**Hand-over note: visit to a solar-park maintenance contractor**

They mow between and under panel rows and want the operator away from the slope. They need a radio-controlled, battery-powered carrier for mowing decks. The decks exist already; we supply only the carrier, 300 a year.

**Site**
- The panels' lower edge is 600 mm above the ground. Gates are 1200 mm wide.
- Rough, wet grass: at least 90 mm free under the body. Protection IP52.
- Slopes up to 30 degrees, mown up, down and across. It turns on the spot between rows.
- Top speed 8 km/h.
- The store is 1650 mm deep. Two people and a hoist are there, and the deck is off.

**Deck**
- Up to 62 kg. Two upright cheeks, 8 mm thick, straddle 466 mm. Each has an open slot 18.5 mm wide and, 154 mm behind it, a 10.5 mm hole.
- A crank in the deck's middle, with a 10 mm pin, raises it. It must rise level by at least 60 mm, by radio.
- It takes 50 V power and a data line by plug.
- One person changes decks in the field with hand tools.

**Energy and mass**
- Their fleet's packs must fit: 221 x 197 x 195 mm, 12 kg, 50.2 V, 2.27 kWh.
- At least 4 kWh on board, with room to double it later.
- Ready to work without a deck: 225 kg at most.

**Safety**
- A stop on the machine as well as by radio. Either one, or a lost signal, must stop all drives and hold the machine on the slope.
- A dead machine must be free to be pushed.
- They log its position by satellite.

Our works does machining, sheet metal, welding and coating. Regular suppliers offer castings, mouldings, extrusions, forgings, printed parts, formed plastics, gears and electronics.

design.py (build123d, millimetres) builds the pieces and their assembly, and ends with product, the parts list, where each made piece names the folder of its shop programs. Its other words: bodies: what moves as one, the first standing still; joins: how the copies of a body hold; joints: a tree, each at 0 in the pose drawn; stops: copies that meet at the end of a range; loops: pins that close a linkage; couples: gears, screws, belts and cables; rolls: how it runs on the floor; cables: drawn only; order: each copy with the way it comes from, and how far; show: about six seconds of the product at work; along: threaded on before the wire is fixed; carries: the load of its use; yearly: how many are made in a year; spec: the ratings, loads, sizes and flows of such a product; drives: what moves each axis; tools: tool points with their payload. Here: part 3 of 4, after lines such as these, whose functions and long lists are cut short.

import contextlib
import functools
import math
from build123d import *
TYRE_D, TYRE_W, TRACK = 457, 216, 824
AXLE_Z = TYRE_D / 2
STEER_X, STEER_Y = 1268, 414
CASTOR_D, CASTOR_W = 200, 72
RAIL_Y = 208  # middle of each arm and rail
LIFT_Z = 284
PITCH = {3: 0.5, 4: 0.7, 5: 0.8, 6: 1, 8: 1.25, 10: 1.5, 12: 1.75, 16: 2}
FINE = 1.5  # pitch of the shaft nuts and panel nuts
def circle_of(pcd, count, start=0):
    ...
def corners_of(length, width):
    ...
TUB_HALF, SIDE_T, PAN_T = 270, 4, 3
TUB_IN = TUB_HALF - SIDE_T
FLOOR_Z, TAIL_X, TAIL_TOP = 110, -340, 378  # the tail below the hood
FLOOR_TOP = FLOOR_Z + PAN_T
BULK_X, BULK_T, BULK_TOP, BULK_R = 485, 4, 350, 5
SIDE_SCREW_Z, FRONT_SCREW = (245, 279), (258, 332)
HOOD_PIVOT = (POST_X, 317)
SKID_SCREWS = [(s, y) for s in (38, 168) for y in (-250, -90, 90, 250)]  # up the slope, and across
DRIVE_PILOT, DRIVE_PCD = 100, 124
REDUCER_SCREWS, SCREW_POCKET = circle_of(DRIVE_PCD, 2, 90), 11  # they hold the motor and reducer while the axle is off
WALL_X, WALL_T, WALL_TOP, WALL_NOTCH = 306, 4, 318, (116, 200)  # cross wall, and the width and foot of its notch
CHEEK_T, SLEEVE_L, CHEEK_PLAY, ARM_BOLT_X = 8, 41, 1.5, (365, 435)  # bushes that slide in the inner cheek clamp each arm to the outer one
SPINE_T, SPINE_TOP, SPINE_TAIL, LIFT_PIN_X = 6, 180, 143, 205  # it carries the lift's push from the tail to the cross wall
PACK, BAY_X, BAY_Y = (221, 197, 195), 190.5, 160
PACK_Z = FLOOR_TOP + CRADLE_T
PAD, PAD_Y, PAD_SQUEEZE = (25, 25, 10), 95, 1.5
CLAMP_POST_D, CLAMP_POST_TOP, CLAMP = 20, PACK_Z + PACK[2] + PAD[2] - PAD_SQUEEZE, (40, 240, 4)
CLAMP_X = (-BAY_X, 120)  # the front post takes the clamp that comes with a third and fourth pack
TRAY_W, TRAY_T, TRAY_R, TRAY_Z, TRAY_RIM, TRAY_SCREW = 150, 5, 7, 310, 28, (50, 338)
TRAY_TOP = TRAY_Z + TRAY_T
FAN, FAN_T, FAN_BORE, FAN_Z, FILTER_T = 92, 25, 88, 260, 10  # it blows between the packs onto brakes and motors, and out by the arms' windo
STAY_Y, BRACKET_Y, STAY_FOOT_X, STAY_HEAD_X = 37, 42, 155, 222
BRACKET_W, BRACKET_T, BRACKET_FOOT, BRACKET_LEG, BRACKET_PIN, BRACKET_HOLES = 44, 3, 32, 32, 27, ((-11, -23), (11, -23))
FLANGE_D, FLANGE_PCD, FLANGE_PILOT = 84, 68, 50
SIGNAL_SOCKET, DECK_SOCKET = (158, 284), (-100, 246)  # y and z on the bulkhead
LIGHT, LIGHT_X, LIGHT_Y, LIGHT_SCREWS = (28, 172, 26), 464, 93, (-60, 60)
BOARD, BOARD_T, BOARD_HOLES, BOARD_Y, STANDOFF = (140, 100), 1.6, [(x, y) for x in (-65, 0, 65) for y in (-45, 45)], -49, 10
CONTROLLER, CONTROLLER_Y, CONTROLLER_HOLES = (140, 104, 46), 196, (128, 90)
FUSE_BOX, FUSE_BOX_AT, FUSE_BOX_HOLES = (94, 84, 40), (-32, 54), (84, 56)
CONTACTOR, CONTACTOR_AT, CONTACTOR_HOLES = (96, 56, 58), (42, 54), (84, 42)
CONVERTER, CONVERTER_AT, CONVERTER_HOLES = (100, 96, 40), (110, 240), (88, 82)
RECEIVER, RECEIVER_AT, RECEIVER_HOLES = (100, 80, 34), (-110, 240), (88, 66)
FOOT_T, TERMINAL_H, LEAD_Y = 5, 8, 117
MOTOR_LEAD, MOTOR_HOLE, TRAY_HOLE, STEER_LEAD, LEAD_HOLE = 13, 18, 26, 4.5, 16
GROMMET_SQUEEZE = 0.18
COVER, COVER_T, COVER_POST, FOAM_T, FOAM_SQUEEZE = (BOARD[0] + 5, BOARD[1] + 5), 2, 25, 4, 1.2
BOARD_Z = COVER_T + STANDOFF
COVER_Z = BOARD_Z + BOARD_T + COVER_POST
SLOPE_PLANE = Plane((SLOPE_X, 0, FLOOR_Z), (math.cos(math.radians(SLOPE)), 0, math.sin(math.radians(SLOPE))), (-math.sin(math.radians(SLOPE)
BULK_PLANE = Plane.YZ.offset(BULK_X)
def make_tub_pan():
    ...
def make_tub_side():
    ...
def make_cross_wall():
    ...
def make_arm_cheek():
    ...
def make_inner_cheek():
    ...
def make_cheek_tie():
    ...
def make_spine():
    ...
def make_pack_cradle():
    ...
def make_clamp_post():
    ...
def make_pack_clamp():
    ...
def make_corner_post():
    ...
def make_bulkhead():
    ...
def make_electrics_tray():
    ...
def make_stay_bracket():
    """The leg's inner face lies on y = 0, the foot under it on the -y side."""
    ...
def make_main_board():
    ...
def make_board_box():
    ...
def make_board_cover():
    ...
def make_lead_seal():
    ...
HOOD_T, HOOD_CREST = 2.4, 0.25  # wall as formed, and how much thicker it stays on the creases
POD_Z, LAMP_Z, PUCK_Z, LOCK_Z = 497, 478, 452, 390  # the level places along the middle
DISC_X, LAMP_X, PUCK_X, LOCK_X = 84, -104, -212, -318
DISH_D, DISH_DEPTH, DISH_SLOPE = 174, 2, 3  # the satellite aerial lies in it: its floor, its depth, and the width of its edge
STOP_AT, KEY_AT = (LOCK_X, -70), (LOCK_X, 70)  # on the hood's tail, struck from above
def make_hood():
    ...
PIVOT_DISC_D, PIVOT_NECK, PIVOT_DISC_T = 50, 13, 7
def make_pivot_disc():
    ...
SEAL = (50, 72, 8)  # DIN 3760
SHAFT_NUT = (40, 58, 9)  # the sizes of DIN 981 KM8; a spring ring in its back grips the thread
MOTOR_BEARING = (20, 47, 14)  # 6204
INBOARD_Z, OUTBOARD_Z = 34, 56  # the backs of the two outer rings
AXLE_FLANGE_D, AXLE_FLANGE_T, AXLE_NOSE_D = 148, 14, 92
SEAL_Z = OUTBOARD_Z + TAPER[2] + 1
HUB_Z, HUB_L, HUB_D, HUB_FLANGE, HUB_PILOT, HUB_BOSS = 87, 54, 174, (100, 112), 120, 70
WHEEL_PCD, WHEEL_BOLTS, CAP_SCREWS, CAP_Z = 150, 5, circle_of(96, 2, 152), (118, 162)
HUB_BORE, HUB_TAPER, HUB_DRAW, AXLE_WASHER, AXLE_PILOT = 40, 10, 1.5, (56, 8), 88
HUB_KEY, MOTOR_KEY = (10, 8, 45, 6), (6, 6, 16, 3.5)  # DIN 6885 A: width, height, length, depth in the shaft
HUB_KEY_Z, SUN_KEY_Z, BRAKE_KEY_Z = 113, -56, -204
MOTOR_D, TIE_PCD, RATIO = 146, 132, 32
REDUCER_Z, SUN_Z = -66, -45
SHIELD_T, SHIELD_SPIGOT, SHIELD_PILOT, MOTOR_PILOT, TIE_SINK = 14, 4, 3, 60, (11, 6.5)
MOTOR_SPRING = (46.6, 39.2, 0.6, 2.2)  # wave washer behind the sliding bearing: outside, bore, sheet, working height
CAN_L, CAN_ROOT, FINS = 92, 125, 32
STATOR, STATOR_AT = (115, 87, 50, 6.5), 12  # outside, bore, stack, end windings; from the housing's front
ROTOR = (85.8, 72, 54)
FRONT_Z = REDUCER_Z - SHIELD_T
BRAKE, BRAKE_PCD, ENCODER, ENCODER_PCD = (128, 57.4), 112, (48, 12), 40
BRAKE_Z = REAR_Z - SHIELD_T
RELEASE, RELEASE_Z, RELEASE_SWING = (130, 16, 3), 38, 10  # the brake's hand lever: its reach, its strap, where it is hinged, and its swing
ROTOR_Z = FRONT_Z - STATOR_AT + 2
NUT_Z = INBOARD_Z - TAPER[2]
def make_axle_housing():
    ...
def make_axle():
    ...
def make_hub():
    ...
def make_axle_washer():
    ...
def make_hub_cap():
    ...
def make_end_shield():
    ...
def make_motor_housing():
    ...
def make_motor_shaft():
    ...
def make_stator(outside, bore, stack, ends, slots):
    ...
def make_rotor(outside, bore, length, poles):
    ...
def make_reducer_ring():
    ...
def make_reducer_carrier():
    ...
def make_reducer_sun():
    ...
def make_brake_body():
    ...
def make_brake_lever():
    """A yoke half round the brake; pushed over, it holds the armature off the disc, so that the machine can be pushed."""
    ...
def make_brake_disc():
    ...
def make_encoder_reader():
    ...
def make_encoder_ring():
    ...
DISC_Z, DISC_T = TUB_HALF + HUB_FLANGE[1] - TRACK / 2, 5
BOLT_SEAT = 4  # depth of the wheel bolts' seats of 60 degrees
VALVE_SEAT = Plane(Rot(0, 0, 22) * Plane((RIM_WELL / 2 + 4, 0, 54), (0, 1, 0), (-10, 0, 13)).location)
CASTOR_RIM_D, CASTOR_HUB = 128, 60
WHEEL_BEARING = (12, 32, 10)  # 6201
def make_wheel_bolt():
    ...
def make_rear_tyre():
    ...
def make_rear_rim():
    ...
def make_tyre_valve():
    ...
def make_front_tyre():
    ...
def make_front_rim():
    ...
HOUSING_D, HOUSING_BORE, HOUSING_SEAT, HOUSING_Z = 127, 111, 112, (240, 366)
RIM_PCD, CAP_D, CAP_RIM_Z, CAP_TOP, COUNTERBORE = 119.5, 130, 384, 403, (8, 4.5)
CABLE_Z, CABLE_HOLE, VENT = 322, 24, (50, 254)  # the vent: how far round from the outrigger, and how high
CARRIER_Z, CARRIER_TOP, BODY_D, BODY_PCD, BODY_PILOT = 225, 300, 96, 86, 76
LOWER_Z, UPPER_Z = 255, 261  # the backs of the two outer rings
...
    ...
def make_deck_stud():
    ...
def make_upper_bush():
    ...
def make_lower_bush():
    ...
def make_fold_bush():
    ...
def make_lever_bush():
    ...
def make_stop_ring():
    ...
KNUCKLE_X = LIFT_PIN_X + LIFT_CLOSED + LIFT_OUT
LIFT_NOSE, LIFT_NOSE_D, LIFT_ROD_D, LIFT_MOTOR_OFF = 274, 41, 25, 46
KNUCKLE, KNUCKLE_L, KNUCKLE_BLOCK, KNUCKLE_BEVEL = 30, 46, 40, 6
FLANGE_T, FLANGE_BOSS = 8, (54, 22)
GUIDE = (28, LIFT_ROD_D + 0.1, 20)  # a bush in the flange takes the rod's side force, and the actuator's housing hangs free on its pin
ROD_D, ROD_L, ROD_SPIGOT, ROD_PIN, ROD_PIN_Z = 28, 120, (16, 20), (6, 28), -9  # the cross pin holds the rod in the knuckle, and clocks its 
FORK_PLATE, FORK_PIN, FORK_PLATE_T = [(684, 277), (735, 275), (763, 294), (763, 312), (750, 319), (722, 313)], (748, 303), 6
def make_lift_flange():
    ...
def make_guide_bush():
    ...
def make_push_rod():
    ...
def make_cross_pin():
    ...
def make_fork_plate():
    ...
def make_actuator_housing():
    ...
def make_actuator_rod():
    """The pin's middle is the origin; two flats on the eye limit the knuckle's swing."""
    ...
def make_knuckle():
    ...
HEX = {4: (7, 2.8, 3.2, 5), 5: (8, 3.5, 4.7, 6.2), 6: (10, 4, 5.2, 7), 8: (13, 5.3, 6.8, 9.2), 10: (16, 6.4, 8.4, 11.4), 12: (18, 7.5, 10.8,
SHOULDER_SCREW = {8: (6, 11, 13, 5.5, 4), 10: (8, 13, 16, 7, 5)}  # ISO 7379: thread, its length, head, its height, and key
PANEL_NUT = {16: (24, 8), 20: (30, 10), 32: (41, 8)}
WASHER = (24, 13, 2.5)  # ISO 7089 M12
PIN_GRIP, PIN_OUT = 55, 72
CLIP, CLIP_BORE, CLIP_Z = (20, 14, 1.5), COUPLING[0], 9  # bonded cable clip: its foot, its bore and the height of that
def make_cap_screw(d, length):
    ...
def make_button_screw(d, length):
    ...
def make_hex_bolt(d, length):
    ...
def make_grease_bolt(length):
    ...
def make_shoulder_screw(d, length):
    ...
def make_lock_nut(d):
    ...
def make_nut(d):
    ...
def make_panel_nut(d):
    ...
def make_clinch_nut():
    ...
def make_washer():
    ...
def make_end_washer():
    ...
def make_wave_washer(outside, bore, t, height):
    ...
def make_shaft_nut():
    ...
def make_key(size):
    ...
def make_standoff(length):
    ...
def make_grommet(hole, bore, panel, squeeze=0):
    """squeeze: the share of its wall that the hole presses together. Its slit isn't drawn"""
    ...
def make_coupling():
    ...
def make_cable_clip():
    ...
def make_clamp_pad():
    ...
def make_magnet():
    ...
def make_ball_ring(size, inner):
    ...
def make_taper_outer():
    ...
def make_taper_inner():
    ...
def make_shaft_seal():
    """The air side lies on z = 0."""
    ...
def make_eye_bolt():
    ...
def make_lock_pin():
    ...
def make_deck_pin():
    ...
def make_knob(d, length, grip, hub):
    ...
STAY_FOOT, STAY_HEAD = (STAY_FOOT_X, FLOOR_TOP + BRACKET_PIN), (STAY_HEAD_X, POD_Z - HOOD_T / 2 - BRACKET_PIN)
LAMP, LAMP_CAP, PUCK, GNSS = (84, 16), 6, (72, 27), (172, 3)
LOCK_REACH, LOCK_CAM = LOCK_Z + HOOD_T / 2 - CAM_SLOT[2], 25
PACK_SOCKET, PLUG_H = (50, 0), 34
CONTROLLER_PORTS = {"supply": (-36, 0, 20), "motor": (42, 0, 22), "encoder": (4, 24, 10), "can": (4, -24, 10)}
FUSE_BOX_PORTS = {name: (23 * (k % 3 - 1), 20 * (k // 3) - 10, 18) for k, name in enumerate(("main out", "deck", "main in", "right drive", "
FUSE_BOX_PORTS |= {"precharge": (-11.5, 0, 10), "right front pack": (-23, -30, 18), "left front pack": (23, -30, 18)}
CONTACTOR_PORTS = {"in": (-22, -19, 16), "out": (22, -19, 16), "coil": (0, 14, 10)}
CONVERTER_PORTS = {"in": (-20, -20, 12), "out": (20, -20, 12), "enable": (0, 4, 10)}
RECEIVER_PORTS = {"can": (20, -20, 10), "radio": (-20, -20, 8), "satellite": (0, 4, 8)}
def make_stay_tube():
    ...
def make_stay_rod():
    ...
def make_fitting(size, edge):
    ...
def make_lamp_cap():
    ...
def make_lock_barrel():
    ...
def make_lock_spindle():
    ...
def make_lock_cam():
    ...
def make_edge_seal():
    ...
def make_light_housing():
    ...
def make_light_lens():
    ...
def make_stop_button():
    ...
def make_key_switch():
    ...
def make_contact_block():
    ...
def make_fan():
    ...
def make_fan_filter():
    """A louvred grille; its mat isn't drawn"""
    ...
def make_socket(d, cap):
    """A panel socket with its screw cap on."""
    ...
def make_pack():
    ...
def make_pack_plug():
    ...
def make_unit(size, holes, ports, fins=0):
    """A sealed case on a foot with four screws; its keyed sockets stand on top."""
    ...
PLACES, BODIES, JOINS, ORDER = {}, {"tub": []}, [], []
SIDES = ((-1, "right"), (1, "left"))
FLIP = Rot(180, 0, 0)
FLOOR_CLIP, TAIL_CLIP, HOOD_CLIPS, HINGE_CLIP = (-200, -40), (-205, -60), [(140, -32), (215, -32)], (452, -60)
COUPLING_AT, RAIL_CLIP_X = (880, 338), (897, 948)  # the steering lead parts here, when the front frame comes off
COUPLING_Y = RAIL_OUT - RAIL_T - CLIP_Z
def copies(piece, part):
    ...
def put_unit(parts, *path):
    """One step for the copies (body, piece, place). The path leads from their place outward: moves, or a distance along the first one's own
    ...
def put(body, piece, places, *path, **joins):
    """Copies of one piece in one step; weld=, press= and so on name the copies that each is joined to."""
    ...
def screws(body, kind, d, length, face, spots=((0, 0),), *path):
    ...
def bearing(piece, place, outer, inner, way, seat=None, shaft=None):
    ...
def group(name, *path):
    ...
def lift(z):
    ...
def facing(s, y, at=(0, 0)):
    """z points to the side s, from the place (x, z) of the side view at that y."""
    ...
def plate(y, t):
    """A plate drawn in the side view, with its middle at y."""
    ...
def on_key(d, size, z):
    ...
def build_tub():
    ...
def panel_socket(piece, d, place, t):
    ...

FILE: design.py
def build_drive(s, side):
    wheel, rotor, at = f"{side} wheel", f"{side} rotor", facing(s, s * TUB_HALF, (0, AXLE_Z))
    inward = Rot(0, 180, 0)
    with group(f"{side} motor", (0, -s * 5, 0), (0, 0, 260)):
        housing = put("tub", "Motor housing", at * lift(FRONT_Z) * inward)
        put("tub", "Drive stator", at * lift(FRONT_Z - STATOR_AT) * inward, CAN_L, glue=housing)
        put("tub", "Motor grommet", Pos(0, s * LEAD_Y, AXLE_Z + STATOR[0] / 2), 25, snap=housing)
        with group(f"{side} rotor", (0, -s * 140, 0)):
            shaft = put(rotor, "Motor shaft", at)
            put(rotor, "Drive rotor", at * lift(ROTOR_Z - ROTOR[2]), -170, glue=shaft)
        front, rear, seat = at * lift(REDUCER_Z) * inward, at * lift(BRAKE_Z), SHIELD_T + SHIELD_SPIGOT - MOTOR_BEARING[2]
        fixed, _ = bearing("Motor bearing", front * lift(seat), "tub", rotor, -90, shaft=shaft)
        put("tub", "End shield", front, -90, glue=fixed)
        bearing("Motor bearing", rear * lift(seat + MOTOR_SPRING[3]), "tub", rotor, -95, shaft=shaft)
        put("tub", "Motor wave washer", rear * lift(seat), -90)
        put("tub", "End shield", rear, -90)
        for z, way in ((SUN_KEY_Z, s), (BRAKE_KEY_Z, -s)):
            put(rotor, "Motor key", at * on_key(19, MOTOR_KEY, z), 5, (0, way * 40, 0))
        put_unit([("tub", "Reducer ring", at), (wheel, "Reducer carrier", at), (rotor, "Reducer sun", at)], 30)
        screws("tub", "Cap screw", 6, 130, rear * lift(TIE_SINK[1]) * FLIP, circle_of(TIE_PCD, 4, 45))
        brake = at * lift(BRAKE_Z) * FLIP
        put_unit([("tub", "Brake body", brake), (rotor, "Brake disc", brake), (f"{side} brake lever", "Brake lever", brake * lift(RELEASE_Z) * Rot(0, 0, 90 + 90 * s))], 75)
        screws("tub", "Cap screw", 6, 65, brake * lift(BRAKE[1]), circle_of(BRAKE_PCD, 3))
        _, magnet = put_unit([("tub", "Encoder reader", brake * lift(BRAKE[1])), (rotor, "Encoder ring", brake * lift(BRAKE[1]))], 15)
        JOINS.append([magnet, shaft, "glue"])
        screws("tub", "Cap screw", 3, 12, brake * lift(BRAKE[1] + ENCODER[1] - 6), circle_of(ENCODER_PCD, 2))
    screws("tub", "Cap screw", 6, 16, at, REDUCER_SCREWS)
    with group(f"{side} axle", (0, s * 60, 0)):
        housing = put("tub", "Axle housing", at)
        _, cone = bearing("Taper bearing", at * lift(OUTBOARD_Z), "tub", wheel, 40, seat=housing)
        put("tub", "Shaft seal", at * lift(SEAL_Z + SEAL[2]) * FLIP, -15, press=housing)
        axle = put(wheel, "Axle", at, 135, press=cone)
        bearing("Taper bearing", at * lift(INBOARD_Z) * FLIP, "tub", wheel, 85, seat=housing, shaft=axle)
        put(wheel, "Shaft nut", at * lift(NUT_Z) * FLIP, 65)
        put(wheel, "Hub key", at * on_key(HUB_BORE, HUB_KEY, HUB_KEY_Z), 10)
    screws("tub", "Cap screw", 8, 30, at * lift(AXLE_FLANGE_T), circle_of(DRIVE_PCD, 6))
    put(wheel, "Hub", at, 60)
    put(wheel, "Axle washer", at * lift(HUB_Z + HUB_L), 10)
    screws(wheel, "Hex bolt", 12, 30, at * lift(HUB_Z + HUB_L + AXLE_WASHER[1]))
    put(wheel, "Hub cap", at, 45)
    screws(wheel, "Cap screw", 8, 60, at * lift(CAP_Z[1]), CAP_SCREWS)


TRAY = lift(TRAY_TOP)
BOX = TRAY * Pos(0, BOARD_Y)
UNITS = {"right controller": (TRAY * Pos(0, -CONTROLLER_Y), CONTROLLER, CONTROLLER_PORTS), "left controller": (TRAY * Pos(0, CONTROLLER_Y), CONTROLLER, CONTROLLER_PORTS),
         "fuse box": (TRAY * Pos(*FUSE_BOX_AT) * Rot(0, 0, 90), FUSE_BOX, FUSE_BOX_PORTS), "contactor": (TRAY * Pos(*CONTACTOR_AT) * Rot(0, 0, 90), CONTACTOR, CONTACTOR_PORTS),
         "converter": (Plane.YZ.offset(WALL_X + WALL_T).location * Pos(*CONVERTER_AT), CONVERTER, CONVERTER_PORTS),
         "receiver": (Plane.YZ.offset(WALL_X + WALL_T).location * Pos(*RECEIVER_AT), RECEIVER, RECEIVER_PORTS)}


def screwed_unit(piece, name, holes, *path):
    put("tub", piece, UNITS[name][0], *path)
    screws("tub", "Cap screw", 4, 10, UNITS[name][0] * lift(FOOT_T), corners_of(*holes))


def build_electrics():
    screwed_unit("Converter", "converter", CONVERTER_HOLES, 20, (0, 0, 200))
    screwed_unit("Receiver", "receiver", RECEIVER_HOLES, 20, (0, 0, 200))
    with group("electrics", (0, 0, 120)):
        tray = put("tub", "Electrics tray", lift(TRAY_Z))
        put("tub", "Tray grommet", [Pos(0, s * LEAD_Y, TRAY_Z) for s, _ in SIDES], 12, snap=tray)
        for s, side in SIDES:
            put("tub", "Clinch nut", [facing(-s, s * (TUB_IN - TRAY_T), (k * TRAY_SCREW[0], TRAY_SCREW[1])) for k in (-1, 1)], 10, press=tray)
            screwed_unit("Traction controller", f"{side} controller", CONTROLLER_HOLES, 60)
        screwed_unit("Fuse box", "fuse box", FUSE_BOX_HOLES, 60)
        screwed_unit("Contactor", "contactor", CONTACTOR_HOLES, 60)
        put("tub", "Board box", BOX, 60)
        put("tub", "Board standoff", [BOX * Pos(x, y, COVER_T) for x, y in BOARD_HOLES], 45)
        put("tub", "Main board", BOX * lift(BOARD_Z), 60)
        put("tub", "Cover standoff", [BOX * Pos(x, y, BOARD_Z + BOARD_T) for x, y in BOARD_HOLES], 35)
    for s, _ in SIDES:
        screws("tub", "Button screw", 6, 16, facing(s, s * TUB_HALF), [(k * TRAY_SCREW[0], TRAY_SCREW[1]) for k in (-1, 1)])


def forward(x):
    return Plane((x, 0, LIFT_Z), (0, 0, 1), (1, 0, 0)).location


def cross_pin(body, d, length, y, at, nut=0):
    """A shoulder screw from the right, whose shoulder ends at y, and its nut so far beyond."""
    put(body, f"Shoulder screw {d}x{length}", facing(-1, y, at), length + 16)
    put(body, f"Lock nut M{SHOULDER_SCREW[d][0]}", facing(1, y + nut, at), 14)


def build_front():
    put_unit([("tub", "Actuator housing", forward(LIFT_PIN_X)), ("lift rod", "Actuator rod", forward(KNUCKLE_X))], (0, 0, 160))
    screws("tub", "Shank bolt", 10, 50, facing(1, KNUCKLE / 2, (LIFT_PIN_X, LIFT_Z)))
    put("tub", "Lock nut M10", facing(-1, -KNUCKLE / 2, (LIFT_PIN_X, LIFT_Z)), 22)
    with group("bulkhead", (240, 0, 0)):
        bulkhead = put("tub", "Bulkhead", Pos())
        put("tub", "Cable clip", Pos(*HINGE_CLIP, BULK_TOP - BULK_T) * Rot(180, 0, 90), 15, glue=bulkhead)
        with group("lift flange", (30, 0, 0)):
            seat = put("tub", "Lift flange", BULK_PLANE.location * Pos(0, LIFT_Z))
            put("tub", "Guide bush", BULK_PLANE.location * Pos(0, LIFT_Z, -BULK_T), -25, press=seat)
        screws("tub", "Cap screw", 5, 20, BULK_PLANE.location * Pos(0, LIFT_Z, FLANGE_T), circle_of(FLANGE_PCD, 6))
        put("tub", "Lock nut M5", [BULK_PLANE.location * Pos(y, LIFT_Z + z, -BULK_T) * FLIP for y, z in circle_of(FLANGE_PCD, 6)], 12)
        for s, _ in SIDES:
            light = Pos(LIGHT_X, s * LIGHT_Y, BULK_TOP)
            put_unit([("tub", "Light housing", light), ("tub", "Light lens", light)], 20)
            screws("tub", "Button screw", 4, 10, light * lift(-BULK_T) * FLIP, [(-6, y) for y in LIGHT_SCREWS])
        panel_socket("Signal socket", 16, BULK_PLANE.location * Pos(*SIGNAL_SOCKET), BULK_T)
        panel_socket("Power socket", 32, BULK_PLANE.location * Pos(*DECK_SOCKET), BULK_T)
    screws("tub", "Button screw", 8, 20, BULK_PLANE.location, [(s * FRONT_SCREW[0], FRONT_SCREW[1]) for s, _ in SIDES])
    screws("tub", "Button screw", 6, 12, SLOPE_PLANE.location * lift(-BULK_T) * FLIP, SKID_SCREWS)
    for s, side in SIDES:
        with group(f"{side} arm", (150, 0, 0)):
            arm = put("tub", "Arm", Pos(0, s * RAIL_Y))
            put("tub", "Arm sleeve", [facing(s, s * RAIL_Y, (x, FOLD[1])) for x in ARM_BOLT_X], 45, weld=arm)
            for k in (-1, 1):
                put("tub", "Fold bush", facing(k, s * RAIL_Y + k * ARM / 2, FOLD), 15, press=arm)
            put("tub", "Arm plug", Plane.YZ.offset(ARM_X[1]).location * Pos(s * RAIL_Y, ARM_Z), 15, press=arm)
        bush = RAIL_Y - SLEEVE_L / 2 - CLAMP_BUSH_L
        put("tub", "Clamp bush", [facing(-s, s * (bush + CLAMP_BUSH_L / 2), (x, FOLD[1])) for x in ARM_BOLT_X], 15, (0, 0, 120))
        screws("tub", "Hex bolt", 12, 80, facing(-s, s * bush), [(s * x, FOLD[1]) for x in ARM_BOLT_X], 82, (-16, 0, 120))
    with group("push rod", (60, 0, 0)):
        knuckle = put("push rod", "Knuckle", forward(KNUCKLE_X))
        with group("fork end", (30, 0, 0)):
            rod = put("push rod", "Push rod", forward(KNUCKLE_X + KNUCKLE_L))
            for s, _ in SIDES:
                put("push rod", "Fork plate", plate(s * (ROD_D + FORK_PLATE_T) / 2, FORK_PLATE_T), (0, s * 10, 0), weld=rod)
        put("push rod", "Cross pin", facing(1, -ROD_PIN[1] / 2, (KNUCKLE_X + KNUCKLE_L + ROD_PIN_Z, LIFT_Z)), 32, press=knuckle)
        cross_pin("push rod", 10, 40, ROD_D / 2 + FORK_PLATE_T, FORK_PIN)
    cross_pin("push rod", 10, 30, KNUCKLE / 2, (KNUCKLE_X, LIFT_Z))


def steering_place(s):
    """Its x points along the outrigger."""
    return Pos(STEER_X, s * STEER_Y) * Rot(0, 0, 180 + s * OUTRIGGER_ANGLE)

def build_steering(s, side):
    fork, rotor, wheel, at = f"{side} fork", f"{side} steering rotor", f"{side} front wheel", steering_place(s)
    ahead = Pos(STEER_X, s * STEER_Y)
    with group(f"{side} steering drive", (0, 0, -180)):
        carrier = put("frame", "Bearing carrier", at)
        put("frame", "O-ring", at * lift(GROOVE_Z[0] + GROOVE_W / 2), 65, snap=carrier)
        _, cone = bearing("Taper bearing", at * lift(LOWER_Z) * FLIP, "frame", fork, 40, seat=carrier)
        put("frame", "Shaft seal", at * lift(CARRIER_Z + 1), -15, press=carrier)
        stem = put(fork, "Stem", ahead, -80, press=cone)
        bearing("Taper bearing", at * lift(UPPER_Z), "frame", fork, 45, seat=carrier, shaft=stem)
        put(fork, "Shaft nut", at * lift(STEM_NUT_Z), 25)
        put(fork, "Flexspline", ahead * lift(STEM_TOP), 15)
        screws(fork, "Cap screw", 5, 12, ahead * lift(STEM_TOP + CUP_FOOT), circle_of(CUP_PCD, 8))
        with group(f"{side} steering motor", (0, 0, 30)):
            can = put("frame", "Motor can", at)
            put("frame", "Circular spline", at * lift(SPLINE_Z), -30)
            screws("frame", "Cap screw", 3, 12, at * lift(SPLINE_Z) * FLIP, circle_of(SPLINE_PCD, 12))
            fixed, lower = bearing("Steering bearing", at * lift(WEB_Z - STEER_BEARING[2]), "frame", rotor, 45)
            JOINS.append([fixed, can, "glue"])
            put("frame", "Steering stator", at * lift(STEER_STATOR_Z), 35, glue=can)
            with group(f"{side} steering rotor", (0, 0, 60)):
                shaft = put(rotor, "Steering shaft", at, press=lower)
                put(rotor, "Steering rotor", at * lift(STEER_STATOR_Z - 2), 40, glue=shaft)
                put(rotor, "Wave key", at * on_key(9, WAVE_KEY, WAVE_KEY_Z), 5)
            put(rotor, "Wave generator", at * lift(SPLINE_Z), -35)
            put(rotor, "End washer", at * lift(SPLINE_Z) * FLIP, 25)
            screws(rotor, "Cap screw", 3, 6, at * lift(SPLINE_Z - END_WASHER[2]) * FLIP, [(0, 0)], 25)
            upper = LID_Z - 2 - STEER_SPRING[3]
            bearing("Steering bearing", at * lift(upper), "frame", rotor, 15, shaft=shaft)
            put("frame", "Steering wave washer", at * lift(upper + STEER_BEARING[2]), 10)
            put("frame", "Motor lid", at, 15)
            put(rotor, "Encoder magnet", at * lift(LID_TOP), 10, glue=shaft)
        screws("frame", "Cap screw", 4, 80, at * lift(LID_TOP - COUNTERBORE[1]), circle_of(BODY_PCD, 4, 45))
        put("frame", "Driver standoff", [at * Pos(x, y, LID_TOP) for x, y in circle_of(DRIVER_PCD, 3, 60)], 10)
        put("frame", "Steering driver", at * lift(LID_TOP + DRIVER_GAP), 10)
        screws("frame", "Button screw", 3, 5, at * lift(LID_TOP + DRIVER_GAP + BOARD_T), circle_of(DRIVER_PCD, 3, 60))
    screws("frame", "Cap screw", 4, 20, at * lift(CARRIER_Z + COUNTERBORE[1]) * FLIP, circle_of(RIM_PCD, 4, 45))
    with group(f"{side} steering cap", (0, 0, 40)):
        cap = put("frame", "Steering cap", at)
        put("frame", "O-ring", at * lift(GROOVE_Z[1] + GROOVE_W / 2), -10, snap=cap)
    screws("frame", "Cap screw", 4, 20, at * lift(CAP_RIM_Z - COUNTERBORE[1]), circle_of(RIM_PCD, 4, 45))
    with group(f"{side} fork", (0, 0, -20)):
        roof = put(fork, "Fork roof", ahead)
        for k in (-1, 1):
            put(fork, "Fork side", ahead * facing(k, -k * FORK_HALF), -20, weld=roof)
    screws(fork, "Cap screw", 6, 16, ahead * lift(ROOF_Z - ROOF_T) * FLIP, circle_of(STEM_PCD, 4, 45))
    hub = ahead * facing(-1, 0, (0, CASTOR_D / 2))
    with group(f"{side} front wheel", (0, 0, -140)):
        rim, _ = put_unit([(wheel, "Front rim", hub), (wheel, "Front tyre", hub)])
        bearing("Wheel bearing", hub * lift(CASTOR_HUB / 2 - WHEEL_BEARING[2]), wheel, fork, 20, seat=rim)
        put(fork, "Hub spacer", hub * lift(WHEEL_BEARING[2] - CASTOR_HUB / 2), -60)
        bearing("Wheel bearing", hub * FLIP * lift(CASTOR_HUB / 2 - WHEEL_BEARING[2]), wheel, fork, 20, seat=rim)
        for way in (hub, hub * FLIP):
            put(fork, "Fork spacer", way * lift(CASTOR_HUB / 2), 10)
    for way in (hub, hub * FLIP):
        put(fork, "Washer", way * lift(FORK_HALF), 10)
    screws(fork, "Shank bolt", 12, 120, hub * FLIP * lift(FORK_HALF + WASHER[2]))
    put(fork, "Lock nut M12", hub * lift(FORK_HALF + WASHER[2]), 20)


def grease_bolt(body, s, at, length, head):
    """From the outside, with its nipple to the rear; head: how far from the middle of the machine it bears."""
    put(body, f"Grease bolt M12x{length}", facing(s, s * head, at) * Rot(0, 0, 90 - 90 * s), length + 2)


def rail_bolt(s, at, length):
    put("frame", "Washer", facing(s, s * RAIL_OUT, at), 10)
    grease_bolt("frame", s, at, length, RAIL_OUT + WASHER[2])


def pivot_bolt(s, at):
    rail_bolt(s, at, 70)
    put("frame", "Lock nut M12", facing(-s, s * RAIL_IN, at), 25)


def build_links(s, side):
    latch, y = f"{side} latch rail", s * RAIL_Y
    outer, inner, lever_nut = RAIL_Y + LATCH_W / 2, RAIL_Y - LATCH_W / 2, RAIL_IN - LEVER_BUSH_L
    with group(f"{side} linkage", (0, 0, -150)):
        put(latch, "Latch rail", Pos(0, y))
        put(latch, "Latch bar", plate(s * (outer + BAR_T / 2), BAR_T), (0, s * 10, 0))
        screws(latch, "Button screw", 8, 20, facing(s, s * (outer + BAR_T), BAR_SCREW))
        put(latch, "Lock nut M8", facing(-s, s * (outer - LATCH_T), BAR_SCREW), 13, (0, 0, 60))
        for end, pivot, low in (("rear", REAR_PIVOT, REAR_LOW), ("front", FRONT_PIVOT, FRONT_LOW)):
            body = f"{side} {end} link"
            with group(body, (0, 0, 60)):
                link = put(body, f"{end.capitalize()} link", facing(-1, y + LINK_T / 2, pivot) * Rot(0, 0, 180 + LINK_ANGLE))
                for k in (-1, 1):
                    put(body, "Upper bush", facing(k, y + k * LINK_T / 2, pivot), 15, press=link)
                    put(body, "Lower bush", facing(k, y + k * LINK_T / 2, low), 15, press=link)
        put(latch, "Deck stud", facing(s, s * (outer + BAR_T), FRONT_LOW), 10)
        grease_bolt(latch, s, FRONT_LOW, 85, outer + BAR_T + DECK_STUD[1])
        put(latch, "Lock nut M12", facing(-s, s * inner, FRONT_LOW), 25)
        put(latch, "Stop ring", facing(s, s * outer, REAR_LOW), 10)
        grease_bolt(latch, s, REAR_LOW, 85, outer + STOP_RING_L)
        put(latch, "Stop ring", facing(-s, s * inner, REAR_LOW), 40)
        put(latch, "Lever bush", facing(-s, s * RAIL_IN, REAR_LOW), 35)
    pivot_bolt(s, FRONT_PIVOT)
    rail_bolt(s, REAR_PIVOT, 90)
    put("frame", "Lever bush", facing(-s, s * RAIL_IN, REAR_PIVOT), 40)
    put(f"{side} rear link", "Bail lever", plate(s * (LEVER_Y - LEVER_T / 2), LEVER_T), (0, -s * 35, 0))
    for body, at in (("frame", REAR_PIVOT), (latch, REAR_LOW)):
        put(body, "Washer", facing(-s, s * lever_nut, at), 25)
        put(body, "Lock nut M12", facing(-s, s * (lever_nut - WASHER[2]), at), 25)
    put(f"{side} height pin", "Lock pin", facing(s, s * RAIL_OUT, HEIGHT_PIN), PIN_OUT)
    put(f"{side} deck pin", "Deck pin", facing(s, s * (outer + BAR_T), DECK_PIN), PIN_OUT)


def build_frame():
    with group("front frame", (0, 0, 120)):
        bar, rails = put("frame", "Crossbar", Pos(CROSSBAR_X, 0, BEAM_Z)), []
        for (s, side), (_, other) in zip(SIDES, SIDES[::-1]):
            inner = put("frame", f"Rail {other} half", Pos(0, s * RAIL_Y), (0, s * 10, 0), weld=bar)
            gusset = put("frame", "Rail gusset", Pos(0, s * RAIL_Y, GUSSET_Z[0]), (0, s * 30, 0), weld=inner)
            shelf = put("frame", "Lead shelf", Pos(sum(SHELF_X) / 2, s * RAIL_Y, SHELF_Z), (0, s * 30, 0), weld=inner)
            rail = put("frame", f"Rail {side} half", Pos(0, s * RAIL_Y), (0, s * 30, 0), weld=[inner, gusset, shelf])
            outrigger = put("frame", "Outrigger", steering_place(s) * lift(BEAM_Z) * Rot(90 - 90 * s, 0, 0), (0, s * 10, 0), weld=rail)
            housing = put("frame", "Steering housing", steering_place(s), 100, weld=outrigger)
            rails.append((rail, housing))
        for (s, side), (rail, housing) in zip(SIDES, rails):  # after the frame is coated
            put("frame", "Vent plug", steering_place(s) * radial(VENT[0], HOUSING_D / 2).location * Pos(0, VENT[1]), 10, press=housing)
            put("frame", "Lead grommet", facing(-s, s * RAIL_OUT, RAIL_LEAD), 12, (-30, 0, 0), (0, 0, -80), snap=rail)
            with group(f"{side} coupling", (0, -s * 5, 0), (0, 0, -60)):
                coupling = put("frame", "Lead coupling", Plane.YZ.offset(COUPLING_AT[0]).location * Pos(s * COUPLING_Y, COUPLING_AT[1]))
                for x, way in zip(RAIL_CLIP_X, (-30, 30)):
                    clip = put("frame", "Cable clip", facing(-s, s * (RAIL_OUT - RAIL_T), (x, COUPLING_AT[1])), (way, 0, 0), clamp=coupling)
                    JOINS.append([clip, rail, "glue"])
            put("frame", "Lifting eye", Pos(EYE_X, s * RAIL_Y, RAIL_TOP), 20)
            put("frame", "Lock nut M10", Pos(EYE_X, s * RAIL_Y, RAIL_TOP - RAIL_T) * FLIP, 20)
    for s, side in SIDES:
        pivot_bolt(s, FOLD)
        put("frame", "Tie spacer", [facing(s, s * RAIL_Y, at) for at in TIE_BOLTS], (0, 0, -90))
        for (x, z), length in zip(TIE_BOLTS, (65, 65, 80)):
            screws("frame", "Hex bolt", 8, length, facing(s, s * RAIL_OUT), [(-s * x, z)])
        put("frame", "Lock nut M8", [facing(-s, s * RAIL_IN, at) for at in TIE_BOLTS], 30)
        put("frame", "Bail rest", facing(-s, s * (RAIL_IN - HEX[8][3]), BAIL_REST_AT), 22)
        put(f"{side} fold pin", "Lock pin", facing(s, s * RAIL_OUT, FOLD_PIN), PIN_OUT)
    for s, side in SIDES:
        build_links(s, side)
        build_steering(s, side)
    with group("bail", (0, 0, 80)):
        tube = put("bail", "Bail tube", facing(-1, 0, BAIL_TUBE_AT))
        for s, _ in SIDES:
            arm = put("bail", "Bail arm", plate(s * (BAIL_Y - LEVER_T / 2), LEVER_T), (0, s * 10, 0), weld=tube)
            put("bail", "Bail peg", facing(s, s * (BAIL_Y - LEVER_T), BAIL_PEG_AT), 10, weld=arm)
    for s, side in SIDES:
        link, shoulder = f"{side} rear link", LEVER_Y - 12
        put(link, "Bail washer", facing(s, s * BAIL_Y, BAIL_PIVOT), (0, 0, 40))
        put(link, "Shoulder screw 10x12", facing(s, s * shoulder, BAIL_PIVOT), 30)
        put(link, "Lock nut M8", facing(-s, s * shoulder, BAIL_PIVOT), 16)


def build_wheel(s, side):
    wheel, at = f"{side} wheel", facing(s, s * TRACK / 2, (0, AXLE_Z))
    valve = Rot(0, 0, 360 / WHEEL_BOLTS * 3)
    put_unit([(wheel, "Rear rim", at * valve), (wheel, "Rear tyre", at), (wheel, "Tyre valve", at * valve * VALVE_SEAT.location)], 130)
    put(wheel, "Wheel bolt", [at * Pos(x, y, DISC_Z + DISC_T) for x, y in circle_of(WHEEL_PCD, WHEEL_BOLTS)], 22)


def build_hood():
    with group("board cover", (0, 0, 60)):  # after the harness is plugged in
        cover = put("tub", "Board cover", BOX * lift(COVER_Z))
        put("tub", "Lead seal", BOX * lift(COVER_Z - FOAM_T), -10, glue=cover)
    screws("tub", "Button screw", 3, 6, BOX * lift(COVER_Z + COVER_T), BOARD_HOLES)
    for s, _ in SIDES:
        put("tub", "Battery pack", Pos(-BAY_X, s * BAY_Y, PACK_Z), 280)
        put("tub", "Pack plug", Pos(PACK_SOCKET[0] - BAY_X, s * BAY_Y, PACK_Z + PACK[2]), 20)
    with group("pack clamp", (0, 0, 80)):
        clamp = put("tub", "Pack clamp", Pos(CLAMP_X[0], 0, CLAMP_POST_TOP))
        put("tub", "Clamp pad", [Pos(CLAMP_X[0], s * PAD_Y, CLAMP_POST_TOP) for s, _ in SIDES], -10, glue=clamp)
    put("tub", "Star knob", Pos(CLAMP_X[0], 0, CLAMP_POST_TOP + CLAMP[2]), 45)
    stay = Vector(STAY_FOOT) - Vector(STAY_HEAD)
    head, foot = (Plane((x, STAY_Y, z), (stay.Y, 0, -stay.X), (k * stay.X, 0, k * stay.Y)).location for k, (x, z) in ((1, STAY_HEAD), (-1, STAY_FOOT)))
    with group("hood", (9, 0, 0), (0, 0, 420)):
        hood = put("hood", "Hood", Pos())
        for piece, x, z in (("Satellite aerial", DISC_X, POD_Z - DISH_DEPTH), ("Lamp lens", LAMP_X, LAMP_Z), ("Radio aerial", PUCK_X, PUCK_Z)):
            place = Pos(x, 0, z + HOOD_T / 2)
            put_unit([("hood", piece, place)] + [("hood", "Lamp cap", place * lift(LAMP[1]))] * (piece == "Lamp lens"), 25)
            put("hood", "Panel nut M20", place * lift(-HOOD_T) * FLIP, 25)
        lock = Pos(LOCK_X, 0, LOCK_Z + HOOD_T / 2)
        put_unit([("hood", "Lock barrel", lock), ("lock", "Lock spindle", lock)], 70)
        put("hood", "Panel nut M20", lock * lift(-HOOD_T) * FLIP, 80)
        put("lock", "Lock cam", lock * lift(-LOCK_REACH), -30)
        screws("lock", "Cap screw", 4, 10, lock * lift(-LOCK_REACH - 2) * FLIP)
        for piece, at in (("Stop button", STOP_AT), ("Key switch", KEY_AT)):
            put("hood", piece, Pos(*at, LOCK_Z + HOOD_T / 2), 20)
            put("hood", "Contact block", Pos(*at, LOCK_Z - HOOD_T / 2) * FLIP, 60)
        put("hood", "Cable clip", [Pos(x, y, z - HOOD_T / 2) * FLIP for (x, y), z in zip([TAIL_CLIP, *HOOD_CLIPS], (PUCK_Z, POD_Z - DISH_DEPTH, POD_Z))], 20, glue=hood)
        put("hood", "Stay bracket", Pos(STAY_HEAD_X, BRACKET_Y, POD_Z - HOOD_T / 2) * Rot(0, 180, 0), 20, glue=hood)
        put_unit([("stay tube", "Gas spring tube", head), ("stay rod", "Gas spring rod", foot)], 40)
        cross_pin("hood", 8, 10, BRACKET_Y, STAY_HEAD, BRACKET_T)
        with group("stay foot", (0, 0, -30)):
            bracket = put("tub", "Stay bracket", Pos(STAY_FOOT_X, BRACKET_Y, FLOOR_TOP))
            put("tub", "Clinch nut", [Pos(STAY_FOOT_X + x, BRACKET_Y + y, FLOOR_TOP + BRACKET_T) for x, y in BRACKET_HOLES], 10, press=bracket)
        cross_pin("tub", 8, 10, BRACKET_Y, STAY_FOOT, BRACKET_T)
    screws("tub", "Button screw", 6, 12, Pos(STAY_FOOT_X, BRACKET_Y, FLOOR_Z) * Rot(0, 180, 0), BRACKET_HOLES)
    for s, _ in SIDES:
        put("tub", "Pivot disc", facing(s, s * TUB_HALF, HOOD_PIVOT), 25)
        screws("tub", "Button screw", 8, 35, facing(s, s * TUB_HALF, HOOD_PIVOT) * lift(PIVOT_NECK + 4))


build_tub()
for each in SIDES:
    build_drive(*each)
build_electrics()
build_front()
build_frame()
build_hood()
for each in SIDES:
    build_wheel(*each)


if __name__ == "__main__":
    assembly = Compound(children=[
        *copies("Tub pan", make_tub_pan()),  # Tub pan
        *copies("Clinch nut", make_clinch_nut()),  # Clinch nut
        *copies("Tub side", make_tub_side()),  # Tub side
        *copies("Cross wall", make_cross_wall()),  # Cross wall
        *copies("Arm cheek", make_arm_cheek()),  # Arm cheek
        *copies("Inner cheek", make_inner_cheek()),  # Inner cheek
        *copies("Nut M12", make_nut(12)),  # Nut M12
        *copies("Cheek tie", make_cheek_tie()),  # Cheek tie
        *copies("Spine", make_spine()),  # Spine
        *copies("Pack cradle", make_pack_cradle()),  # Pack cradle
        *copies("Clamp post", make_clamp_post()),  # Clamp post
        *copies("Cable clip", make_cable_clip()),  # Cable clip
        *copies("Lead grommet", make_grommet(LEAD_HOLE, STEER_LEAD, RAIL_T)),  # Lead grommet
        *copies("Corner post", make_corner_post()),  # Corner post
        *copies("Button screw M8x20", make_button_screw(8, 20)),  # Button screw M8x20
        *copies("Edge seal", make_edge_seal()),  # Edge seal
        *copies("Stop button", make_stop_button()),  # Stop button
        *copies("Contact block", make_contact_block()),  # Contact block
        *copies("Key switch", make_key_switch()),  # Key switch
        *copies("Power socket", make_socket(32, 26)),  # Power socket
        *copies("Panel nut M32", make_panel_nut(32)),  # Panel nut M32
        *copies("Fan filter", make_fan_filter()),  # Fan filter
        *copies("Fan", make_fan()),  # Fan
        *copies("Cap screw M4x45", make_cap_screw(4, 45)),  # Cap screw M4x45
        *copies("Lock nut M4", make_lock_nut(4)),  # Lock nut M4
        *copies("Motor housing", make_motor_housing()),  # Motor housing
        *copies("Drive stator", make_stator(*STATOR, 12)),  # Drive stator
        *copies("Motor grommet", make_grommet(MOTOR_HOLE, MOTOR_LEAD, 5, GROMMET_SQUEEZE)),  # Motor grommet
        *copies("Motor shaft", make_motor_shaft()),  # Motor shaft
        *copies("Drive rotor", make_rotor(*ROTOR, 10)),  # Drive rotor
        *copies("Motor bearing outer ring", make_ball_ring(MOTOR_BEARING, inner=False)),  # Motor bearing outer ring
        *copies("Motor bearing inner ring", make_ball_ring(MOTOR_BEARING, inner=True)),  # Motor bearing inner ring
        *copies("End shield", make_end_shield()),  # End shield
        *copies("Motor wave washer", make_wave_washer(*MOTOR_SPRING)),  # Motor wave washer
        *copies("Motor key", make_key(MOTOR_KEY)),  # Motor key
        *copies("Reducer ring", make_reducer_ring()),  # Reducer ring
        *copies("Reducer carrier", make_reducer_carrier()),  # Reducer carrier
        *copies("Reducer sun", make_reducer_sun()),  # Reducer sun
        *copies("Cap screw M6x130", make_cap_screw(6, 130)),  # Cap screw M6x130
        *copies("Brake body", make_brake_body()),  # Brake body
        *copies("Brake disc", make_brake_disc()),  # Brake disc
        *copies("Brake lever", make_brake_lever()),  # Brake lever
        *copies("Cap screw M6x65", make_cap_screw(6, 65)),  # Cap screw M6x65
        *copies("Encoder reader", make_encoder_reader()),  # Encoder reader
        *copies("Encoder ring", make_encoder_ring()),  # Encoder ring
        *copies("Cap screw M3x12", make_cap_screw(3, 12)),  # Cap screw M3x12
        *copies("Axle housing", make_axle_housing()),  # Axle housing
        *copies("Taper bearing outer ring", make_taper_outer()),  # Taper bearing outer ring
        *copies("Taper bearing inner ring", make_taper_inner()),  # Taper bearing inner ring
        *copies("Shaft seal", make_shaft_seal()),  # Shaft seal
        *copies("Axle", make_axle()),  # Axle
        *copies("Shaft nut", make_shaft_nut()),  # Shaft nut
        *copies("Hub key", make_key(HUB_KEY)),  # Hub key
        *copies("Cap screw M8x30", make_cap_screw(8, 30)),  # Cap screw M8x30
        *copies("Hub", make_hub()),  # Hub
        *copies("Axle washer", make_axle_washer()),  # Axle washer
        *copies("Hex bolt M12x30", make_hex_bolt(12, 30)),  # Hex bolt M12x30
        *copies("Hub cap", make_hub_cap()),  # Hub cap
        *copies("Cap screw M8x60", make_cap_screw(8, 60)),  # Cap screw M8x60
        *copies("Converter", make_unit(CONVERTER, CONVERTER_HOLES, CONVERTER_PORTS, 7)),  # Converter
        *copies("Cap screw M4x10", make_cap_screw(4, 10)),  # Cap screw M4x10
        *copies("Receiver", make_unit(RECEIVER, RECEIVER_HOLES, RECEIVER_PORTS)),  # Receiver
        *copies("Electrics tray", make_electrics_tray()),  # Electrics tray
        *copies("Tray grommet", make_grommet(TRAY_HOLE, MOTOR_LEAD, TRAY_T)),  # Tray grommet
        *copies("Traction controller", make_unit(CONTROLLER, CONTROLLER_HOLES, CONTROLLER_PORTS, 11)),  # Traction controller
        *copies("Fuse box", make_unit(FUSE_BOX, FUSE_BOX_HOLES, FUSE_BOX_PORTS)),  # Fuse box
        *copies("Contactor", make_unit(CONTACTOR, CONTACTOR_HOLES, CONTACTOR_PORTS)),  # Contactor
        *copies("Board standoff", make_standoff(STANDOFF)),  # Board standoff
        *copies("Board box", make_board_box()),  # Board box
        *copies("Main board", make_main_board()),  # Main board
        *copies("Cover standoff", make_standoff(COVER_POST)),  # Cover standoff
        *copies("Board cover", make_board_cover()),  # Board cover
        *copies("Lead seal", make_lead_seal()),  # Lead seal
        *copies("Button screw M3x6", make_button_screw(3, 6)),  # Button screw M3x6
        *copies("Button screw M6x16", make_button_screw(6, 16)),  # Button screw M6x16
        *copies("Actuator housing", make_actuator_housing()),  # Actuator housing
        *copies("Actuator rod", make_actuator_rod()),  # Actuator rod
        *copies("Shank bolt M10x50", make_hex_bolt(10, 50)),  # Shank bolt M10x50
        *copies("Lock nut M10", make_lock_nut(10)),  # Lock nut M10
        *copies("Bulkhead", make_bulkhead()),  # Bulkhead
        *copies("Lift flange", make_lift_flange()),  # Lift flange
        *copies("Guide bush", make_guide_bush()),  # Guide bush
        *copies("Cap screw M5x20", make_cap_screw(5, 20)),  # Cap screw M5x20
        *copies("Lock nut M5", make_lock_nut(5)),  # Lock nut M5
        *copies("Light housing", make_light_housing()),  # Light housing
        *copies("Light lens", make_light_lens()),  # Light lens
        *copies("Button screw M4x10", make_button_screw(4, 10)),  # Button screw M4x10
        *copies("Signal socket", make_socket(16, 20)),  # Signal socket
        *copies("Panel nut M16", make_panel_nut(16)),  # Panel nut M16
        *copies("Button screw M6x12", make_button_screw(6, 12)),  # Button screw M6x12
        *copies("Arm", make_arm()),  # Arm
        *copies("Arm sleeve", make_arm_sleeve()),  # Arm sleeve
        *copies("Fold bush", make_fold_bush()),  # Fold bush
        *copies("Arm plug", make_arm_plug()),  # Arm plug
        *copies("Clamp bush", make_clamp_bush()),  # Clamp bush
        *copies("Hex bolt M12x80", make_hex_bolt(12, 80)),  # Hex bolt M12x80
        *copies("Knuckle", make_knuckle()),  # Knuckle
        *copies("Push rod", make_push_rod()),  # Push rod
        *copies("Fork plate", make_fork_plate()),  # Fork plate
        *copies("Cross pin", make_cross_pin()),  # Cross pin
        *copies("Shoulder screw 10x40", make_shoulder_screw(10, 40)),  # Shoulder screw 10x40
        *copies("Lock nut M8", make_lock_nut(8)),  # Lock nut M8
        *copies("Shoulder screw 10x30", make_shoulder_screw(10, 30)),  # Shoulder screw 10x30
        *copies("Crossbar", make_crossbar()),  # Crossbar
        *copies("Rail left half", make_rail_left_half()),  # Rail left half
        *copies("Rail gusset", make_rail_gusset()),  # Rail gusset
        *copies("Rail right half", make_rail_right_half()),  # Rail right half
        *copies("Outrigger", make_outrigger()),  # Outrigger
        *copies("Steering housing", make_steering_housing()),  # Steering housing
        *copies("Lead shelf", make_lead_shelf()),  # Lead shelf
        *copies("Vent plug", make_vent_plug()),  # Vent plug
        *copies("Lead coupling", make_coupling()),  # Lead coupling
        *copies("Lifting eye", make_eye_bolt()),  # Lifting eye
        *copies("Grease bolt M12x70", make_grease_bolt(70)),  # Grease bolt M12x70
        *copies("Lock nut M12", make_lock_nut(12)),  # Lock nut M12
        *copies("Tie spacer", make_tie_spacer()),  # Tie spacer
        *copies("Hex bolt M8x65", make_hex_bolt(8, 65)),  # Hex bolt M8x65
        *copies("Hex bolt M8x80", make_hex_bolt(8, 80)),  # Hex bolt M8x80
        *copies("Bail rest", make_bail_rest()),  # Bail rest
        *copies("Lock pin", make_lock_pin()),  # Lock pin
        *copies("Latch rail", make_latch_rail()),  # Latch rail
        *copies("Latch bar", make_latch_bar()),  # Latch bar
        *copies("Deck pin", make_deck_pin()),  # Deck pin
        *copies("Deck stud", make_deck_stud()),  # Deck stud
        *copies("Rear link", make_rear_link()),  # Rear link
        *copies("Upper bush", make_upper_bush()),  # Upper bush
        *copies("Lower bush", make_lower_bush()),  # Lower bush
        *copies("Front link", make_front_link()),  # Front link
        *copies("Grease bolt M12x90", make_grease_bolt(90)),  # Grease bolt M12x90
        *copies("Stop ring", make_stop_ring()),  # Stop ring
        *copies("Grease bolt M12x85", make_grease_bolt(85)),  # Grease bolt M12x85
        *copies("Lever bush", make_lever_bush()),  # Lever bush
        *copies("Bail lever", make_bail_lever()),  # Bail lever
        *copies("Washer", make_washer()),  # Washer
        *copies("Bearing carrier", make_bearing_carrier()),  # Bearing carrier
        *copies("Stem", make_stem()),  # Stem
        *copies("Flexspline", make_flexspline()),  # Flexspline
        *copies("Cap screw M5x12", make_cap_screw(5, 12)),  # Cap screw M5x12
        *copies("O-ring", make_o_ring()),  # O-ring
        *copies("Motor can", make_motor_can()),  # Motor can
        *copies("Circular spline", make_circular_spline()),  # Circular spline
        *copies("Steering bearing outer ring", make_ball_ring(STEER_BEARING, inner=False)),  # Steering bearing outer ring
        *copies("Steering bearing inner ring", make_ball_ring(STEER_BEARING, inner=True)),  # Steering bearing inner ring
        *copies("Steering stator", make_stator(*STEER_STATOR, 18)),  # Steering stator
        *copies("Steering shaft", make_steering_shaft()),  # Steering shaft
        *copies("Steering rotor", make_rotor(*STEER_ROTOR, 20)),  # Steering rotor
        *copies("Wave key", make_key(WAVE_KEY)),  # Wave key
        *copies("Wave generator", make_wave_generator()),  # Wave generator
        *copies("End washer", make_end_washer()),  # End washer
        *copies("Cap screw M3x6", make_cap_screw(3, 6)),  # Cap screw M3x6
        *copies("Steering wave washer", make_wave_washer(*STEER_SPRING)),  # Steering wave washer
        *copies("Motor lid", make_motor_lid()),  # Motor lid
        *copies("Encoder magnet", make_magnet()),  # Encoder magnet
        *copies("Cap screw M4x80", make_cap_screw(4, 80)),  # Cap screw M4x80
        *copies("Driver standoff", make_standoff(DRIVER_GAP)),  # Driver standoff
        *copies("Steering driver", make_steering_driver()),  # Steering driver
        *copies("Button screw M3x5", make_button_screw(3, 5)),  # Button screw M3x5
        *copies("Cap screw M4x20", make_cap_screw(4, 20)),  # Cap screw M4x20
        *copies("Steering cap", make_steering_cap()),  # Steering cap
        *copies("Fork roof", make_fork_roof()),  # Fork roof
        *copies("Fork side", make_fork_side()),  # Fork side
        *copies("Cap screw M6x16", make_cap_screw(6, 16)),  # Cap screw M6x16
        *copies("Front rim", make_front_rim()),  # Front rim
        *copies("Front tyre", make_front_tyre()),  # Front tyre
        *copies("Wheel bearing outer ring", make_ball_ring(WHEEL_BEARING, inner=False)),  # Wheel bearing outer ring
        *copies("Wheel bearing inner ring", make_ball_ring(WHEEL_BEARING, inner=True)),  # Wheel bearing inner ring
        *copies("Hub spacer", make_hub_spacer()),  # Hub spacer
        *copies("Fork spacer", make_fork_spacer()),  # Fork spacer
        *copies("Shank bolt M12x120", make_hex_bolt(12, 120)),  # Shank bolt M12x120
        *copies("Bail tube", make_bail_tube()),  # Bail tube
        *copies("Bail arm", make_bail_arm()),  # Bail arm
        *copies("Bail peg", make_bail_peg()),  # Bail peg
        *copies("Bail washer", make_bail_washer()),  # Bail washer
        *copies("Shoulder screw 10x12", make_shoulder_screw(10, 12)),  # Shoulder screw 10x12
        *copies("Battery pack", make_pack()),  # Battery pack
        *copies("Pack plug", make_pack_plug()),  # Pack plug
        *copies("Pack clamp", make_pack_clamp()),  # Pack clamp
        *copies("Clamp pad", make_clamp_pad()),  # Clamp pad
        *copies("Star knob", make_knob(8, 20, 40, 22)),  # Star knob
        *copies("Hood", make_hood()),  # Hood
        *copies("Satellite aerial", make_fitting(GNSS, 1.5)),  # Satellite aerial
        *copies("Panel nut M20", make_panel_nut(20)),  # Panel nut M20
        *copies("Lamp lens", make_fitting(LAMP, 0)),  # Lamp lens
        *copies("Lamp cap", make_lamp_cap()),  # Lamp cap
        *copies("Radio aerial", make_fitting(PUCK, 5)),  # Radio aerial
        *copies("Lock barrel", make_lock_barrel()),  # Lock barrel

        *copies("Lock spindle", make_lock_spindle()),  # Lock spindle
        *copies("Lock cam", make_lock_cam()),  # Lock cam
        *copies("Stay bracket", make_stay_bracket()),  # Stay bracket
        *copies("Gas spring tube", make_stay_tube()),  # Gas spring tube
        *copies("Gas spring rod", make_stay_rod()),  # Gas spring rod
        *copies("Shoulder screw 8x10", make_shoulder_screw(8, 10)),  # Shoulder screw 8x10
        *copies("Lock nut M6", make_lock_nut(6)),  # Lock nut M6
        *copies("Pivot disc", make_pivot_disc()),  # Pivot disc
        *copies("Button screw M8x35", make_button_screw(8, 35)),  # Button screw M8x35
        *copies("Rear rim", make_rear_rim()),  # Rear rim
        *copies("Rear tyre", make_rear_tyre()),  # Rear tyre
        *copies("Tyre valve", make_tyre_valve()),  # Tyre valve
        *copies("Wheel bolt", make_wheel_bolt()),  # Wheel bolt
    ])


# ---------------------------------------------------------------- the product

RED, BLACK, GREY, ZINCED, BRIGHT = "#d8281e paint", "#1c1c1e paint", "#8c8f93 paint", "zinc steel", "aluminium"
STEEL, FRAME_STEEL, SHAFT_STEEL, ALLOY = "mild steel S235", "structural steel S355", "steel C45", "aluminium 6061-T6"
MADE = [
    (STEEL, BLACK, "Tub pan, Tub side, Cross wall, Arm cheek, Inner cheek, Cheek tie, Spine, Pack cradle, Clamp post, Corner post, Bulkhead, Knuckle, Arm sleeve"),
    (FRAME_STEEL, BLACK, "Arm"),
    (FRAME_STEEL, RED, "Rail right half, Rail left half"),
    (STEEL, RED, "Rail gusset, Lead shelf, Crossbar, Outrigger, Steering housing, Rear link, Front link, Fork roof, Fork side"),
    (STEEL, ZINCED, "Latch rail, Latch bar, Deck stud, Bail lever, Bail arm, Bail tube, Bail peg, Clamp bush, Stop ring, Lever bush, Pack clamp, Stay bracket, Axle washer, Fork spacer, Hub spacer, Tie spacer"),
    (STEEL, GREY, "Push rod, Fork plate"),
    (SHAFT_STEEL, "bright steel", "Axle, Motor shaft, Stem, Steering shaft"),
    (SHAFT_STEEL, "#3a3b3d paint", "Hub"),
    (ALLOY, BRIGHT, "Axle housing, End shield, Bearing carrier, Motor can, Motor lid, Steering cap, Lift flange"),
    (ALLOY, "#2c2d30 paint", "Hub cap"),
    ("aluminium 6063-T6", BRIGHT, "Motor housing"),
    ("aluminium 5052-H32", BRIGHT, "Electrics tray"),
    ("phosphor bronze", "bronze", "Upper bush, Lower bush, Fold bush"),
    (ALLOY, BLACK, "Pivot disc"),
    ("ABS", "#d8281e plastic", "Hood"),
    ("FR4", "green plastic", "Main board"),
    ("PA12", "grey plastic", "Board box, Board cover"),
    ("foam", "black foam", "Lead seal"),
]
STANDARDS = {"Cap screw": "ISO4762", "Button screw": "ISO7380", "Hex bolt": "ISO4017", "Lock nut": "ISO10511"}


def thread(male, d, start, end, spots=((0, 0),), pitch=None):
    return [{"male": male, "d": d, "pitch": pitch or PITCH.get(d, FINE), "from": [x, y, start], "to": [x, y, end]} for x, y in spots]


def sold(name, *parts):
    """A bought unit; each part is its piece, material, finish and grams, then its threads."""
    return {piece: {"bought": name, "material": material, "finish": finish, "grams": grams, **({"threads": sum(threads, [])} if threads else {})} for piece, material, finish, grams, *threads in parts}


PIECES = {
    **{piece: {"folder": piece.lower().replace(" ", "_"), "material": material, "finish": finish} for material, finish, pieces in MADE for piece in pieces.split(", ")},
    **{piece: {"bought": piece.replace(kind, standard), "finish": ZINCED} for piece in PLACES for kind, standard in STANDARDS.items() if piece.startswith(kind)},
    **{k: v for piece, number, size, grams in (("Motor bearing", 6204, MOTOR_BEARING, 106), ("Steering bearing", 6001, STEER_BEARING, 21), ("Wheel bearing", 6201, WHEEL_BEARING, 37))
       for k, v in sold("sealed ball bearing {}-2RS, {} x {} x {}".format(number, *size), *[(f"{piece} {side} ring", "bearing steel 100Cr6", "ground steel", round(grams * share)) for side, share in (("outer", 0.55), ("inner", 0.45))]).items()},
    **sold(f"sealing grommet for a hole of {MOTOR_HOLE}, cable {MOTOR_LEAD}, panel 5", ("Motor grommet", "rubber EPDM", "black rubber", 2)),
    **sold(f"slit grommet for a hole of {TRAY_HOLE}, cable {MOTOR_LEAD}, panel {TRAY_T}", ("Tray grommet", "rubber EPDM", "black rubber", 5)),
    **sold(f"slit sealing grommet for a hole of {LEAD_HOLE}, cable {STEER_LEAD}, panel {RAIL_T}, IP66", ("Lead grommet", "rubber EPDM", "black rubber", 2)),
    **sold("O-ring {} x {}, NBR".format(*O_RING), ("O-ring", "rubber NBR", "black rubber", 0.8)),
    **sold("push-in vent plug 5 with a membrane, IP67", ("Vent plug", "TPE", "black plastic", 0.2)),
    **sold(f"end plug for square tube {ARM} x {ARM} x {ARM_WALL}, with a cable hole", ("Arm plug", "LDPE", "black plastic", 5)),
    **sold("keyed plug and coupling M12 T, 4 poles 12 A, mated, IP67", ("Lead coupling", "pa6", "black plastic", 30)),
    **sold("round spacer {} x {}, tapped M8, polyamide".format(*BAIL_REST), ("Bail rest", "pa6", "black plastic", 2, thread(False, 8, 0, BAIL_REST[1]))),
    **sold("polyamide washer {1} x {0} x {2}".format(*BAIL_WASHER), ("Bail washer", "pa6", "black plastic", 0.4)),
    **sold(f"plain bush {LIFT_ROD_D} x {GUIDE[0]} x {GUIDE[2]}, bronze with a PTFE lining", ("Guide bush", "phosphor bronze", "bronze", 21)),
    **sold("wheel bolt M12 x 1.75 x 20, cone seat 60 degrees, 10.9", ("Wheel bolt", "alloy steel", ZINCED, 38, thread(True, 12, -BOLT_SEAT, -20))),
    **sold(f"axial fan {FAN} x {FAN} x {FAN_T}, 24 V 4 W, 87 m3/h, IP68", ("Fan", "PBT", "black plastic", 110)),
    **sold(f"filter grille for a fan {FAN}, with mat, IP54", ("Fan filter", "ABS", "black plastic", 35)),
    **sold(f"bond-on cable clip {CLIP_BORE}, with a ratchet strap", ("Cable clip", "pa6", "black plastic", 1)),
    **sold("self-adhesive rubber pad {} x {} x {}".format(*PAD), ("Clamp pad", "rubber EPDM", "black rubber", 8)),
    **sold("large washer ISO7093 M3.5, 11 x 0.8, zinc steel", ("End washer", "steel", ZINCED, 0.5)),
    **{piece: {"bought": f"wave spring washer for bearing {number}, {size[0]} x {size[1]} x {size[2]}, {newtons} N", "material": "spring steel", "finish": "bright steel", "grams": grams, "flexible": True}
       for piece, number, size, newtons, grams in (("Motor wave washer", 6204, MOTOR_SPRING, 90, 2.4), ("Steering wave washer", 6001, STEER_SPRING, 40, 0.4))},
    **{k: v for d, length in ((10, 50), (12, 120)) for k, v in sold(f"hexagon bolt with a plain shank M{d} x {length}, ISO 4014, 8.8",
       (f"Shank bolt M{d}x{length}", "bolt steel 23MnB4", ZINCED, round(d * d * (length + 18) / 162), thread(True, d, 2 * d + 6 - length, -length))).items()},
    "Nut M12": {"bought": "ISO4032 M12", "finish": BLACK},  # bought bare, and coated with the tub
    "Cross pin": {"bought": "ISO2338 {}x{}".format(*ROD_PIN)},
    "Washer": {"bought": "ISO7089 M12"}, "Clinch nut": {"bought": "CLINCH M6"}, "Encoder magnet": {"bought": "MAGNET 6x3"},
    "Panel nut M16": {"bought": "ISO4035 M16x1.5"}, "Panel nut M20": {"bought": "ISO4035 M20x1.5"},
    **sold("panel nut M32 x 1.5", ("Panel nut M32", "brass", "nickel", 34, thread(False, 32, 0, PANEL_NUT[32][1]))),
    **sold("taper roller bearing 32008, 40 x 68 x 19", ("Taper bearing outer ring", "bearing steel 100Cr6", "ground steel", 89), ("Taper bearing inner ring", "bearing steel 100Cr6", "ground steel", 181)),
    **sold("rotary shaft seal 50 x 72 x 8, type AS, nbr", ("Shaft seal", "rubber", "black rubber", 37)),
    **sold("self-locking bearing nut M40 x 1.5, 58 x 9, with a spring ring", ("Shaft nut", "steel", "blackened steel", 85, thread(False, 40, 0, SHAFT_NUT[2]))),
    **{k: v for piece, size in (("Hub key", HUB_KEY), ("Motor key", MOTOR_KEY), ("Wave key", WAVE_KEY))
       for k, v in sold("parallel key DIN6885 A {} x {} x {}, steel C45".format(*size), (piece, "steel C45", "bright steel", round(math.prod(size[:3]) / 137, 1))).items()},
    **{k: v for length in (70, 85, 90) for k, v in sold(f"greasable pivot bolt M12 x {length}, 10.9, with nipple DIN 71412 C",
                                                        (f"Grease bolt M12x{length}", "alloy steel", "yellow zinc steel", round(17 + 0.85 * length), thread(True, 12, 24 - length, -length))).items()},
    **{k: v for d, length in ((8, 10), (10, 12), (10, 30), (10, 40)) for k, v in sold(f"shoulder screw {d} x {length}, M{SHOULDER_SCREW[d][0]}, ISO 7379, 12.9",
       (f"Shoulder screw {d}x{length}", "alloy steel 12.9", "zinc steel" if length < 30 else "blackened steel", round(d * d * (length + 23) / 162), thread(True, SHOULDER_SCREW[d][0], 0, -SHOULDER_SCREW[d][1]))).items()},
    **{k: v for piece, length in (("Board standoff", STANDOFF), ("Cover standoff", COVER_POST), ("Driver standoff", DRIVER_GAP)) for k, v in sold(f"brass board spacer M3 x {length} with stud",
       (piece, "brass", "brass", 0.22 * length, thread(True, 3, 0, -6), thread(False, 3, length, length - 4.5))).items()},
    **sold("eye bolt DIN580 M10, 230 kg, steel C15E, zinc-plated", ("Lifting eye", "forged steel C15E", ZINCED, 93, thread(True, 10, 0, -17))),
    **sold(f"ball lock pin {PIN_D} x {PIN_GRIP}, round handle, stainless, 43 kN double shear", ("Lock pin", "stainless steel 304", "blackened steel", 55)),
    **sold("star knob 40 with a long hub, M8x20 stud", ("Star knob", "zinc steel", "black plastic", 38, thread(True, 8, 0, -20))),
    **sold(f"ball lock pin {PIN_D} x {PIN_GRIP}, button handle 30, stainless, 43 kN double shear", ("Deck pin", "stainless steel 304", "stainless steel", 80)),
    **sold("frameless torque motor 115 x 50, bore 72, 8.2 N m, 48 V 2.5 kW, Hall sensors", ("Drive stator", "electrical steel and copper", "copper", 1900), ("Drive rotor", "steel and magnets", "dark grey steel", 680)),
